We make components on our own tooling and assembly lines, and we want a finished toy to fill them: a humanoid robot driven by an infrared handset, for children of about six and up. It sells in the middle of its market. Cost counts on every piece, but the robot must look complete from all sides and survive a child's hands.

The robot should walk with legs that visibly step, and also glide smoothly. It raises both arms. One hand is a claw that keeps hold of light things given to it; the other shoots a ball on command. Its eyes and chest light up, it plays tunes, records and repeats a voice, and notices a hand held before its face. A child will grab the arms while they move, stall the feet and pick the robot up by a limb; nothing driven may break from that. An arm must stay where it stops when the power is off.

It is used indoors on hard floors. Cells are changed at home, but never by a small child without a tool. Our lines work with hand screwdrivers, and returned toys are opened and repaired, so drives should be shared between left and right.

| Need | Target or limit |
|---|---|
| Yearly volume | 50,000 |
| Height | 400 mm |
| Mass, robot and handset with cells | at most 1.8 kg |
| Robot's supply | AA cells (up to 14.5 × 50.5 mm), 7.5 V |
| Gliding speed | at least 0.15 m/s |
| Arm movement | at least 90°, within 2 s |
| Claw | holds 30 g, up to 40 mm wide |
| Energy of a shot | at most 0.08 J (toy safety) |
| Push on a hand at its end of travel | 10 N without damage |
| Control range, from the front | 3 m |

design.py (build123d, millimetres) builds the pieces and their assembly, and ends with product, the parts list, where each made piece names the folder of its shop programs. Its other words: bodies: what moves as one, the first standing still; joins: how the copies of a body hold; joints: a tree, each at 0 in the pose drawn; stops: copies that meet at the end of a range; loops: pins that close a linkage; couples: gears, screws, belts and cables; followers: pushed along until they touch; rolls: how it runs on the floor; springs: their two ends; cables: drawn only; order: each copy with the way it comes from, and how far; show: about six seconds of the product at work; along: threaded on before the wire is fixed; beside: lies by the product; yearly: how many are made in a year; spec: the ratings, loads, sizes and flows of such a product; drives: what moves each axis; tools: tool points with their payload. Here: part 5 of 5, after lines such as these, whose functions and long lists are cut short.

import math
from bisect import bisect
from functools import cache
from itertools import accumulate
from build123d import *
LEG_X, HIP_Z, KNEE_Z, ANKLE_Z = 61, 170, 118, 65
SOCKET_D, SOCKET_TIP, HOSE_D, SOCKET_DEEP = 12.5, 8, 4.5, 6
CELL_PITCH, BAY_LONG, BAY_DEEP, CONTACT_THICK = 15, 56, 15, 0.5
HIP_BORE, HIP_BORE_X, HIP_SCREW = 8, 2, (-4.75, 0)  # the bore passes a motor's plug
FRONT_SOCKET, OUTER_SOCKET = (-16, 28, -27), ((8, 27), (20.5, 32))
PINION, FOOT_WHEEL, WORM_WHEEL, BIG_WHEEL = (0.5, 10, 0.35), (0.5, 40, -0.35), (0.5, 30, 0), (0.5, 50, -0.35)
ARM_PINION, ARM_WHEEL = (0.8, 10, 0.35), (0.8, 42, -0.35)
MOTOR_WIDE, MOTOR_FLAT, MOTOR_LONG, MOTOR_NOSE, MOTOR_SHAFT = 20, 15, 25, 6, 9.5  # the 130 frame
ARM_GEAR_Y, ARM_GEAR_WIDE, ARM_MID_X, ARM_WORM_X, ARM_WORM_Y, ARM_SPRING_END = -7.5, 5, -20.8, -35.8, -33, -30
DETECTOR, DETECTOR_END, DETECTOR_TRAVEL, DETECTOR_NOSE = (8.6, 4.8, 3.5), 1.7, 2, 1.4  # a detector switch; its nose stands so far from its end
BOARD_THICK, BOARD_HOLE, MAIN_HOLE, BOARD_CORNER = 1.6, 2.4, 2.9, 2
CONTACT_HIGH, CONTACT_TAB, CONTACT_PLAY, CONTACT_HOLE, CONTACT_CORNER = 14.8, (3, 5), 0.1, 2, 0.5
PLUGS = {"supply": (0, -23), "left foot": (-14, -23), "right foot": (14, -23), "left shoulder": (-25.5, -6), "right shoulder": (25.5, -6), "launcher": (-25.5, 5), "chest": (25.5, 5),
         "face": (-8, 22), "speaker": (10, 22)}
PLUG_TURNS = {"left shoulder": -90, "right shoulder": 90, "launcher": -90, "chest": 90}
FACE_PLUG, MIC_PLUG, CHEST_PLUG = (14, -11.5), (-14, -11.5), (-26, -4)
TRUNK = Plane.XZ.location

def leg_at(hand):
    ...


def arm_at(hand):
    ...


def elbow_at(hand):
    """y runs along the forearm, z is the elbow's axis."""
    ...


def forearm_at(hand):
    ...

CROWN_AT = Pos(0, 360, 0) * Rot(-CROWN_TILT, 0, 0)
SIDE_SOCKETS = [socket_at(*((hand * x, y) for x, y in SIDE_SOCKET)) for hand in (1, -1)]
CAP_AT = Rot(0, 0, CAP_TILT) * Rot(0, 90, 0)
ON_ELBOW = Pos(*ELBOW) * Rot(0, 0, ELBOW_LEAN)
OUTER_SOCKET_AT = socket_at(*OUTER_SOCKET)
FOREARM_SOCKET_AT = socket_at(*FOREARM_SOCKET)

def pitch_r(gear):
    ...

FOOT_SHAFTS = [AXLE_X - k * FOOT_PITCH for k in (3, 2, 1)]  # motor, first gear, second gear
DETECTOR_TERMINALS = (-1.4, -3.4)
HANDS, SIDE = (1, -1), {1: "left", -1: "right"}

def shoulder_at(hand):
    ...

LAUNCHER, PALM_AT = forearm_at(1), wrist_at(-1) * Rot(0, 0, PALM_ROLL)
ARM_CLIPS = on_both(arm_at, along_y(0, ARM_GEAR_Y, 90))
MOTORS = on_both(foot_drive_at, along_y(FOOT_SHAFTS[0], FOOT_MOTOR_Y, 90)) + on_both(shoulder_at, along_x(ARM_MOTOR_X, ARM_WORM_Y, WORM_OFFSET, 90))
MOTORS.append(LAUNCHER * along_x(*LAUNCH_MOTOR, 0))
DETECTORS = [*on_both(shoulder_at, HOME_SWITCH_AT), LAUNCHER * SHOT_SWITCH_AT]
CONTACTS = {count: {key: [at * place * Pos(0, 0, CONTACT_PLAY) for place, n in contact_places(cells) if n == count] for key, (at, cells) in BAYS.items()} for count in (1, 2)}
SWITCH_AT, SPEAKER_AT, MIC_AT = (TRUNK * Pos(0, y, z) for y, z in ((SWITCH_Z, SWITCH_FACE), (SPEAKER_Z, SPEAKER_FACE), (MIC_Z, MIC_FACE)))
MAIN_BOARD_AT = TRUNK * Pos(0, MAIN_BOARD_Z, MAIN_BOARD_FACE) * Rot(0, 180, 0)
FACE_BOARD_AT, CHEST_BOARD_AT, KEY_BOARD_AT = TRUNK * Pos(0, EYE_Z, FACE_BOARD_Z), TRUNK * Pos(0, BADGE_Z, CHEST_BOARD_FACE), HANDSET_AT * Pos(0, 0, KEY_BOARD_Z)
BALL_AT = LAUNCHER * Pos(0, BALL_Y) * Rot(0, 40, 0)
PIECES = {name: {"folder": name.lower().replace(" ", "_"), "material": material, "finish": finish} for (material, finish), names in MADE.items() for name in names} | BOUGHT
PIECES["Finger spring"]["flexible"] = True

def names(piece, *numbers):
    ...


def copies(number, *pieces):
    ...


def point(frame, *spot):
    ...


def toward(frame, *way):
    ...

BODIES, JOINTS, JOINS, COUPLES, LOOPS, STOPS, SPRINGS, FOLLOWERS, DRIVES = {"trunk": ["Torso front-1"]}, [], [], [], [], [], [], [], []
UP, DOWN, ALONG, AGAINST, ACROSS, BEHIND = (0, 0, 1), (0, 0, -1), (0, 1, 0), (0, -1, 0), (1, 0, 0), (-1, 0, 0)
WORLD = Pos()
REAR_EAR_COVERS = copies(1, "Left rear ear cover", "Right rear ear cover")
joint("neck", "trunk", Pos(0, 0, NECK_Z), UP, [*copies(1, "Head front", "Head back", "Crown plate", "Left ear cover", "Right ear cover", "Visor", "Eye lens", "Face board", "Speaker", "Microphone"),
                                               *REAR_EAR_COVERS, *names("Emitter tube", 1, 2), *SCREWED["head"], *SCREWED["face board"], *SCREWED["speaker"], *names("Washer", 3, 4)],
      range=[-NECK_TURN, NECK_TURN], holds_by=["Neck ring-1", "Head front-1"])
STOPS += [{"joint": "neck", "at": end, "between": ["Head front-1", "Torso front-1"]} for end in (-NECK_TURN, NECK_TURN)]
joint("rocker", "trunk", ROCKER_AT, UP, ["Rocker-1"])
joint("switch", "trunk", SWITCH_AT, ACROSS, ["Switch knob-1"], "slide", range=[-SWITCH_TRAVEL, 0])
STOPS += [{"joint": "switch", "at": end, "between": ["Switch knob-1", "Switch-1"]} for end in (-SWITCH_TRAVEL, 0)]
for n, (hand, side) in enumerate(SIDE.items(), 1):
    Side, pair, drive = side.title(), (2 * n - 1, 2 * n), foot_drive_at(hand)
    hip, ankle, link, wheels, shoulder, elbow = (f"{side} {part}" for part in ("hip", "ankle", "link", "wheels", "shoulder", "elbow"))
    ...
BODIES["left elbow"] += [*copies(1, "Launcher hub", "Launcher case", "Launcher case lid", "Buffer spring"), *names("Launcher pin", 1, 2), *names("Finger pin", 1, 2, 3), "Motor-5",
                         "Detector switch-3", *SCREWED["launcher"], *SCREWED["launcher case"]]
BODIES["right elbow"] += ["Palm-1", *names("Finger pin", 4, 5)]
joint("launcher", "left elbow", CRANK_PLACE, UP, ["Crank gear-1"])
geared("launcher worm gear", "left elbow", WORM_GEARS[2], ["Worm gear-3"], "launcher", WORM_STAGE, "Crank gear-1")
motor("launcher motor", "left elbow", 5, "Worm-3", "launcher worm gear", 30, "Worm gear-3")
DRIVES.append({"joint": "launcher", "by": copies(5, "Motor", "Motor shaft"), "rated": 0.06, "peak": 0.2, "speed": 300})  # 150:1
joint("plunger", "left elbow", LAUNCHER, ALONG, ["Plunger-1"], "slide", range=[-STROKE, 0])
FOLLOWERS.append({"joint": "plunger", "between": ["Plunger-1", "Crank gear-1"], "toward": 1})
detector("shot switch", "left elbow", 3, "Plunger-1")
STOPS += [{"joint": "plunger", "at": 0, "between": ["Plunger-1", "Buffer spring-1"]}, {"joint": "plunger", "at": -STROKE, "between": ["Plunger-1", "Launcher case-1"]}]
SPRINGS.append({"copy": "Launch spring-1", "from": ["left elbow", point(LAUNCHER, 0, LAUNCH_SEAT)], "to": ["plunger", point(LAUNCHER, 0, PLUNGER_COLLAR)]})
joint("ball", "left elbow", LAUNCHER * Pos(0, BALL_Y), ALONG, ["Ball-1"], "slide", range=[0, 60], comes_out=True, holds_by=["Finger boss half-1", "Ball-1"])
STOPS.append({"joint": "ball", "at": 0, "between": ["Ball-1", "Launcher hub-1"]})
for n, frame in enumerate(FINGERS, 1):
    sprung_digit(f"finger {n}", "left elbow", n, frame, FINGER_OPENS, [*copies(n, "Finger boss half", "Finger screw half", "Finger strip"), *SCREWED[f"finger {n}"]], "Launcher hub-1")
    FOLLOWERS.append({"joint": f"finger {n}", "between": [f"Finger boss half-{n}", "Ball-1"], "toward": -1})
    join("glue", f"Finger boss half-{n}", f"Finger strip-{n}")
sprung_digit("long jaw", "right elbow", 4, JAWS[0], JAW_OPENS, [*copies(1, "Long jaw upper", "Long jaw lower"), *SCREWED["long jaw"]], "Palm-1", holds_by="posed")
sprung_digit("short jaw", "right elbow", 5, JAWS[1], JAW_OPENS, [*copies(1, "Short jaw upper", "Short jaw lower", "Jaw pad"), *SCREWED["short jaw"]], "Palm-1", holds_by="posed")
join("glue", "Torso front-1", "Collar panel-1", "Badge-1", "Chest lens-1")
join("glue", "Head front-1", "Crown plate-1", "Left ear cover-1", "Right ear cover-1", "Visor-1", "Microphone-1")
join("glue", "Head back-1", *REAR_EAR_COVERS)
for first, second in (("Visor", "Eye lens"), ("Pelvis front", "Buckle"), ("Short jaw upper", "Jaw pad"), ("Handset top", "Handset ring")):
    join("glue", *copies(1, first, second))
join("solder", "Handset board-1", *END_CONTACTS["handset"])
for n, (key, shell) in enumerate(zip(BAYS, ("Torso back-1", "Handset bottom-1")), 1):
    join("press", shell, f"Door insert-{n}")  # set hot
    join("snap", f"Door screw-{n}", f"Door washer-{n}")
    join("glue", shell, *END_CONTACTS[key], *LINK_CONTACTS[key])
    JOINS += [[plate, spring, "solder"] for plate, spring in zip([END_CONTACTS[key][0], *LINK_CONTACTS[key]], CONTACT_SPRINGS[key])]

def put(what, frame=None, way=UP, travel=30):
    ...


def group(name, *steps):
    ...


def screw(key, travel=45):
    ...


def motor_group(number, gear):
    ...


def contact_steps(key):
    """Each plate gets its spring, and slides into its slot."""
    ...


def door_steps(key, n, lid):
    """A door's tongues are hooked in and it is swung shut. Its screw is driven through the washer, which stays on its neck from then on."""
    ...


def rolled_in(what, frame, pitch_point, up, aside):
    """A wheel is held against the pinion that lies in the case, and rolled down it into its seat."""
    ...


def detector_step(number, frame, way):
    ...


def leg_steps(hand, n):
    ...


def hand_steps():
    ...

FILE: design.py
def arm_steps(hand, n):
    side, Side, arm, elbow, case = SIDE[hand], SIDE[hand].title(), arm_at(hand), elbow_at(hand), shoulder_at(hand)
    steps = [motor_group(n + 2, f"Worm-{n}"),
             group(f"{side} shaft", put(f"Shoulder shaft-{n}"), *(put(part, case, ALONG, 40) for part in copies(n, "Shoulder clutch spring", "Shoulder clutch", "Shoulder gear")),
                   put(f"Shoulder clip-{n}", ARM_CLIPS[n - 1], BEHIND, 15)),
             group(f"{side} mid gear", put(f"Shoulder mid gear-{n}"), put(f"Mid gear pin-{n}", case, ALONG)),
             group(f"{side} worm gear", put(f"Worm gear-{n}"), put(f"Worm gear pin-{n}", case, ALONG)),
             group(f"{side} shoulder drive", put(f"Shoulder case-{n}"), *(put(part, case, DOWN, 40) for part in (f"@motor {n + 2}", f"@{side} worm gear")),
                   rolled_in(f"@{side} mid gear", case, ARM_WORM_X + pitch_r(PINION), -1, 0.8),
                   *[rolled_in(f"@{side} shaft", case, ARM_MID_X + pitch_r(ARM_PINION), -1, 1.3), detector_step(n, case, DOWN)][::hand],  # so that the switch passes no lobe
                   put(f"Shoulder case lid-{n}", case, DOWN, 40), screw(f"{side} case"))]
    # The launcher's lead is drawn through the shaft by its plug, and laid in the upper arm before that is closed
    return steps + [
        group(f"{side} upper arm", put(f"{Side} arm front-1"), put(f"@{side} shoulder drive") | {"path": [toward(arm, 0, 0, hand * 7), toward(arm, 0, -50, 0)]}, put(f"{Side} arm back-1", arm, (0, 0, hand)), screw(f"{side} arm"),
              put(f"Elbow ring-{2 * n - 1}", elbow, UP), put(f"Elbow ring-{2 * n}", elbow, DOWN),
              put(f"Collar boss half-{n}", elbow, UP), put(f"Collar screw half-{n}", elbow, DOWN), screw(f"{side} collar")),
        *([group("left wrist", put("@launcher"), put("@left hand", LAUNCHER, ALONG, 50))] if hand > 0 else []),
        group(f"{side} arm", put(f"{Side} forearm upper-1"), put("@left wrist" if hand > 0 else "@right hand", elbow, (0, 0, hand), 70), *([screw("launcher")] if hand > 0 else []),
              put(f"@{side} upper arm", elbow, (0, 0, hand), 70), put(f"{Side} forearm lower-1", elbow, (0, 0, hand), 50), screw(f"{side} forearm", 55))]


ROBOT_PLATES, ROBOT_CONTACTS = contact_steps("robot")
HANDSET_PLATES, HANDSET_CONTACTS = contact_steps("handset")
ORDER = [
    *leg_steps(1, 1), *leg_steps(-1, 2), *hand_steps(), *arm_steps(1, 1), *arm_steps(-1, 2), *ROBOT_PLATES, *HANDSET_PLATES,
    # The legs stand in a nest until the pelvis is screwed shut
    group("legs", put("@left leg"), put("Rocker-1", WORLD, BEHIND, 20), put("@right leg", WORLD, BEHIND, 20), put("Pelvis back-1", TRUNK, DOWN, 80),
          put("Waist band-1", TRUNK, UP, 60), put("Pelvis front-1", TRUNK, UP, 80), screw("pelvis", 60), put("Buckle-1", TRUNK)),
    group("face", put("Visor-1"), put("Eye lens-1", TRUNK, DOWN), put(names("Emitter tube", 1, 2), TRUNK, DOWN), put("Face board-1", TRUNK, DOWN), screw("face board")),
    group("head back", put("Head back-1"), put("Speaker-1", TRUNK), put(names("Washer", 3, 4), TRUNK), screw("speaker"),
          *(put(cover, WORLD, way) for cover, way in zip(REAR_EAR_COVERS, (ACROSS, BEHIND)))),
    group("head", put("Head front-1"), put("Microphone-1", TRUNK, DOWN), put("@face", TRUNK, DOWN, 60), put("@head back", TRUNK, DOWN, 60), screw("head", 65),
          put("Crown plate-1", TRUNK * CROWN_AT), put("Left ear cover-1", WORLD, ACROSS), put("Right ear cover-1", WORLD, BEHIND), put("Neck ring-1") | {"in_place": "opened"}),  # the ring is stretched over the neck's flange
    group("back", put("Torso back-1"), put("Door insert-1", TRUNK, DOWN), ROBOT_CONTACTS, put(["Switch-1", "Switch knob-1"], TRUNK), screw("switch")),
    group("handset top", put("Handset top-1"), put("Handset ring-1", WORLD)),
    # The board goes over the contacts' tabs, which are soldered from above before the key mat covers it
    group("handset", put("Handset bottom-1"), put("Door insert-2", WORLD, DOWN), HANDSET_CONTACTS, put("Handset board-1", WORLD), put("Key mat-1", WORLD), put("@handset top", WORLD),
          screw("handset"), *door_steps("handset", 2, "Handset door-1")),
    put("Torso front-1"), put(["Collar panel-1", "Badge-1"], TRUNK), put("Chest lens-1", TRUNK, DOWN, 60), put("Chest board-1", TRUNK, DOWN, 60), screw("chest board"),
    put("Main board-1", TRUNK, DOWN, 60), screw("main board"), *(step for side in SIDE.values() for step in (put(f"@{side} arm", TRUNK, DOWN, 150), screw(f"{side} shoulder drive"))),
    put("@head", TRUNK, DOWN, 100), put("@legs", TRUNK, DOWN, 100), put("@back", TRUNK, DOWN, 70), screw("torso", 60),
    *(put(f"{side.title()} shoulder cap-1", shoulder_at(hand) * CAP_AT, UP, 50) for hand, side in SIDE.items()), screw("caps"),
    *door_steps("robot", 1, "Battery door-1"), put("@handset", WORLD),
]


# ---------------------------------------------------------------- hoses and wires

def course(*runs):
    """Each run is a body, a frame, and points of that frame."""
    return [(owner, Vector(point(frame, *spot))) for owner, frame, *spots in runs for spot in spots]


def headings(stops, stiff=False):
    steps = [(b - a) / (b - a).length ** (2 if stiff else 1) for (_, a), (_, b) in zip(stops, stops[1:])]
    return [(a + b).normalized() for a, b in zip(steps[:1] + steps, steps + steps[-1:])]


def cable(d, finish, stops):
    return {"d": d, "finish": finish, "through": [[owner, point(Pos(spot)), point(Pos(way))] for (owner, spot), way in zip(stops, headings(stops, d == HOSE_D))]}


def loom(colours, heads, runs, tails):
    """Cores that run side by side, and fan out to their terminals at both ends."""
    heads, stops, tails = [course(head) for head in heads], course(*runs), [course(tail) for tail in tails]
    spread, side, cores = (CORE + 0.1) / 2 / math.sin(math.pi / len(colours)), heads[0][0][1] - heads[-1][0][1], [[] for _ in colours]
    for (owner, spot), way in zip(stops, headings([heads[0][-1], *stops])[1:]):
        side = (side - way * side.dot(way)).normalized()
        for k, core in enumerate(cores):
            core.append((owner, spot + side.rotate(Axis((0, 0, 0), way), 360 * k / len(colours)) * spread))
    if len(colours) == 2 and side.dot(tails[0][0][1] - tails[1][0][1]) < 0:
        tails.reverse()
    return [cable(CORE, f"{colour} plastic", head + core + tail) for colour, head, core, tail in zip(colours, heads, cores, tails)]


def on_tabs(owner, motor_at, *ways):
    """For each of a motor's two solder tabs, the way that leads to it."""
    return [(owner, motor_at * Pos(0, 0, -MOTOR_LONG), *way) for way in ways]


def on_pins(owner, frame, pins, *heights, pitch=2):
    """For each pin of a plug (JST PH, 2 mm, or SH, 1 mm), the way that leads through it."""
    return [(owner, frame, *(((k + (1 - pins) / 2) * pitch, 0, z) for z in heights)) for k in range(pins)]


def from_plug(name, pins=2, pitch=2):
    return on_pins("trunk", MAIN_BOARD_AT * Pos(*PLUGS[name]) * Rot(0, 0, PLUG_TURNS.get(name, 0)), pins, BOARD_THICK, 6, pitch=pitch)


def on_terminals(owner, frame, *way):
    """For each terminal of a detector switch, the way that leads to it; way is given beside their middle."""
    tip, middle = DETECTOR_END - DETECTOR[0] - 3, sum(DETECTOR_TERMINALS) / 2
    return [(owner, frame, *((x, y + middle + (at - middle) / 2, z) for x, y, z in way), (tip - 3, at, 0), (tip, at, 0)) for at in DETECTOR_TERMINALS]


def in_socket(owner, frame, way):
    return (owner, frame, *((0, y) for y in (-SOCKET_DEEP, -3, 0)[::way]))


CORE, SUPPLY_CORE = 0.8, 1.3  # 28 and 24 AWG
OUTER_HOSES = {1: ((163, -19, 288), (195, -21, 265), (216, -7, 224), (215, 4, 196), (192, 5, 175)),
               -1: ((-160, -28, 280), (-180, -29, 255), (-199, -11, 215), (-206, 8, 188), (-195, 17, 177))}
INNER_HOSES = {1: ((62, -13, 198), (59, -42, 178), (79, -67, 172), (97, -68, 186), (110, -40, 225)),
               -1: ((-73, 13, 197), (-87, 24, 177), (-101, 11, 171), (-111, -14, 220))}
LEG_WIRES = ((13, 220, -3), (10, 200, -3), (9, 181, -HIP_BORE_X), (11.5, 172.5, -HIP_BORE_X), (19, HIP_Z, -HIP_BORE_X), (38, HIP_Z, -HIP_BORE_X), (60, HIP_Z, -HIP_BORE_X))
CABLES = []
for hand, side in SIDE.items():
    shoulder, elbow, outer, inner = f"{side} shoulder", f"{side} elbow", OUTER_HOSES[hand], INNER_HOSES[hand]
    front_socket = arm_at(hand) * Pos(*FRONT_SOCKET[:2], hand * FRONT_SOCKET[2]) * Rot(-90 * hand, 0, 0)
    foot_motor, arm_motor = (MOTORS[k + (hand < 0)] for k in (0, 2))
    CABLES += [
        cable(HOSE_D, "black rubber", course(in_socket(shoulder, arm_at(hand) * OUTER_SOCKET_AT, 1), (shoulder, WORLD, *outer[:2]), (elbow, WORLD, *outer[2:]),
                                             in_socket(elbow, forearm_at(hand) * FOREARM_SOCKET_AT, -1))),
        cable(HOSE_D, "black rubber", course(in_socket("trunk", TRUNK * SIDE_SOCKETS[hand < 0], 1), ("trunk", WORLD, *inner[:-1]), (shoulder, WORLD, inner[-1]), in_socket(shoulder, front_socket, -1))),
        *loom(("red", "brown"), from_plug(f"{side} foot"),
              [("trunk", TRUNK, *((hand * x, y, z) for x, y, z in LEG_WIRES)), (f"{side} hip", leg_at(hand), (-2, 166, hand * 6.5), (-12, 155, hand * 7), (-12, 143, hand * 7), (-2, 130, hand * 7), (7, KNEE_Z, hand * 7), (4, 95, hand * 3)),
               (f"{side} ankle", leg_at(hand), (2, 76, 0), (0, 60, 2), (-9, 43, 18), (FOOT_SHAFTS[0], 34, 32), (FOOT_SHAFTS[0], 27, 33.8))],
              on_tabs(f"{side} ankle", foot_motor, ((-8.5, 0, -2.4), (-6, 0, -2)), ((-7, 0, -3.5), (0, 0, -3.5), (5.7, 0, -2.9)))),
        *loom(("blue", "white"), from_plug(shoulder, 4)[::-hand][2:],
              [("trunk", TRUNK, (hand * 26, 238, 0), (hand * 30, 228, -hand * 3), (hand * 37, 227.5, -hand * 8)), ("trunk", arm_motor, (0, 0, -MOTOR_LONG - 9), (0, 0, -MOTOR_LONG - 6.5))],
              on_tabs("trunk", arm_motor, *(((way * 2.5, 0, -3.2), (way * 5.5, 0, -2.5)) for way in (1, -1)))),
        *loom(("violet", "grey"), from_plug(shoulder, 4)[::-hand][:2],
              [("trunk", TRUNK, (hand * 25, 251, -4), (hand * 29, 264, -10)), ("trunk", shoulder_at(hand), (-36, -54, hand * 11), (-14, -51, hand * 9), (4, -46, hand * 6), (13, -38, hand * 2))],
              on_terminals("trunk", DETECTORS[hand < 0]))]
PLUS, MINUS = from_plug("supply")
TAB_WAY = [(0, -BAY_DEEP / 2 - CONTACT_TAB[1] - out, CONTACT_THICK / 2) for out in (2.5, 0)]
CABLES += [
    *loom(("yellow", "orange", "violet", "grey"), from_plug("launcher", 4, 1),
          [("trunk", shoulder_at(1), (-62, -57, 2), (-35, -55, 5), (-14, -51, 3), (-3, -46.5, 0), (0, -39, 0)),
           ("left shoulder", arm_at(1), (0, -20, 0), (0, 5, 0), (3, 15, -2), (1.5, 28, -4), (-2, 40, -6)), ("left shoulder", arm_at(1) * ON_ELBOW, (4.5, -6, -8), (4.5, 5, -8.5)),
           ("left elbow", LAUNCHER, (-12, 12, -6), (-9, 18, -12.5), (-12, 27, -17))],
          on_tabs("left elbow", MOTORS[4], ((16, -1, 2), (11.5, 0, -1.4), (8.5, 0, -1.6), (6, 0, -1.6)), ((17, 0.5, 1.5), (12, 0, -2.6), (7, 0, -2.95), (0, 0, -2.95), (-5.7, 0, -2.9)))
          + on_terminals("left elbow", DETECTORS[2], (-15, -7, -17), (-19, 0, -12), (-18, 0.5, -3))),
    *loom(("red", "black", "orange", "yellow", "green", "blue"), from_plug("face", 6), [("trunk", TRUNK, (6, 279, -2), (4, 290, -3)), ("neck", TRUNK, (5, 305, -2), (11, 321, 8))],
          on_pins("neck", FACE_BOARD_AT * Pos(*FACE_PLUG), 6, -5, 0)),
    *loom(("white", "grey"), from_plug("speaker"), [("trunk", TRUNK, (-7, 279, -1), (-4, 290, -3)), ("neck", TRUNK, (-4, 305, -5), (-2, 322, -18))],
          [("neck", SPEAKER_AT, (x, -12, 11), (x, -12, 3.6)) for x in (3, -3)]),
    *loom(("red", "black"), on_pins("neck", MIC_AT, 2, -2.7, -8), [("neck", MIC_AT, (-4, 4, -19), (-11, 16, -21))], on_pins("neck", FACE_BOARD_AT * Pos(*MIC_PLUG), 2, -5, 0)),
    *loom(("green", "black"), from_plug("chest"), [("trunk", TRUNK, (-29, 259, -1), (-38, 263, -2), (-42, 262, 8), (-31, 253, 18))],
          on_pins("trunk", CHEST_BOARD_AT * Pos(*CHEST_PLUG), 2, -5, 0)),
    cable(SUPPLY_CORE, "red plastic", course(("trunk", CONTACTS[1]["robot"][1], *TAB_WAY[::-1]), ("trunk", TRUNK, (-14, 278, -22)), ("trunk", SWITCH_AT, (3, 0, 14), (3, 0, 9)))),
    # The battery's lead lies in a loop, so that it is plugged in with the back held 100 mm off
    cable(SUPPLY_CORE, "red plastic", course(PLUS, ("trunk", TRUNK, (3, 235, -4), (5, 250, -8), (9, 266, -10), (18, 264, -13), (18, 244, -16), (11, 233, -19), (1, 238, -21), (-2, 256, -20)),
                                             ("trunk", SWITCH_AT, (0, -5, 22), (0, 0, 14), (0, 0, 9)))),
    cable(SUPPLY_CORE, "black plastic", course(MINUS, ("trunk", TRUNK, (-2, 235, -4), (-5, 250, -7), (-9, 266, -9), (-18, 264, -12), (-19, 244, -14), (-10, 229, -15), (8, 227, -14), (24, 228, -19)),
                                               ("trunk", CONTACTS[1]["robot"][0], (0, -17, 6), *TAB_WAY))),
]

product = {
    "name": "Infrared toy robot with claw and ball launcher", "yearly": 50000,
    "pieces": PIECES, "bodies": BODIES, "joins": JOINS, "joints": JOINTS, "stops": STOPS, "loops": LOOPS, "couples": COUPLES, "followers": FOLLOWERS, "springs": SPRINGS,
    "drives": DRIVES,
    "tools": [{"on": "Palm-1", "at": point(PALM_AT, 0, 0, 60), "payload_kg": 0.03}, {"on": "Launcher hub-1", "at": point(BALL_AT), "payload_kg": 0.003}],
    "rolls": {"along": AGAINST, "wheels": [*([f"{side} wheels", *names("Tyre", 2 * n - 1, 2 * n)] for n, side in enumerate(SIDE.values(), 1)), *([f"roller {k}", f"Roller-{k}"] for k in range(1, 5))]},
    "beside": ["Handset bottom-1"],
    # 7.5 V, 2 A: five AA cells, the slide switch that cuts everything, and a resettable fuse and a polarity guard on the main board.
    # 3.3 V, 0.6 A: a step-down converter behind a diode and 470 uF, for the controller, the amplifier (0.4 A peak), the lamps and the sensors.
    # Three DRV8847 drivers, pulsed to 6 V, drive the feet (red), shoulders (blue) and launcher (yellow). They limit each motor to 0.6 A, the launcher's to 0.75 A;
    # the controller starts one motor at a time and watches the cells' voltage, and the stop key or a time limit puts the drivers to sleep.
    # The violet and grey pairs reach three detector switches. A home switch closes 3 degrees above each arm's lower stop, and moves are timed from there.
    # The shot switch closes as the plunger is drawn back; when it opens again the crank is braked, so a command fires once and leaves the spring uncocked.
    # The face board's lamps, emitters, receiver and microphone hang on the six-core loom, the speaker on the white and grey pair, the chest lamps on the green and black.
    # 3 V: two AA cells in the handset, whose contacts are soldered into its board. The four black hoses are ornament, cemented into one half of each socket.
    "cables": CABLES,
    "order": ORDER,
    "show": [{"light": True, "move": {"roll": 120, "left hip": 8, "neck": 20}, "seconds": 1},
             {"move": {"roll": 240, "left hip": -8, "neck": -20}, "seconds": 1},
             {"move": {"left hip": 0, "neck": 0, "left shoulder": 40, "right shoulder": 60, "left elbow": -20, "right elbow": -20, "long jaw": 20, "short jaw": 20}, "seconds": 1.5},
             {"move": {"launcher": 360, "long jaw": 0, "short jaw": 0}, "seconds": 1.2},
             {"move": {"ball": 60}, "seconds": 0.3},
             {"move": {"left shoulder": 0, "right shoulder": 0, "left elbow": 0, "right elbow": 0}, "seconds": 1}],
    "spec": {"grams": 1630, "size": [None, None, 400], "volts": 7.5},
}
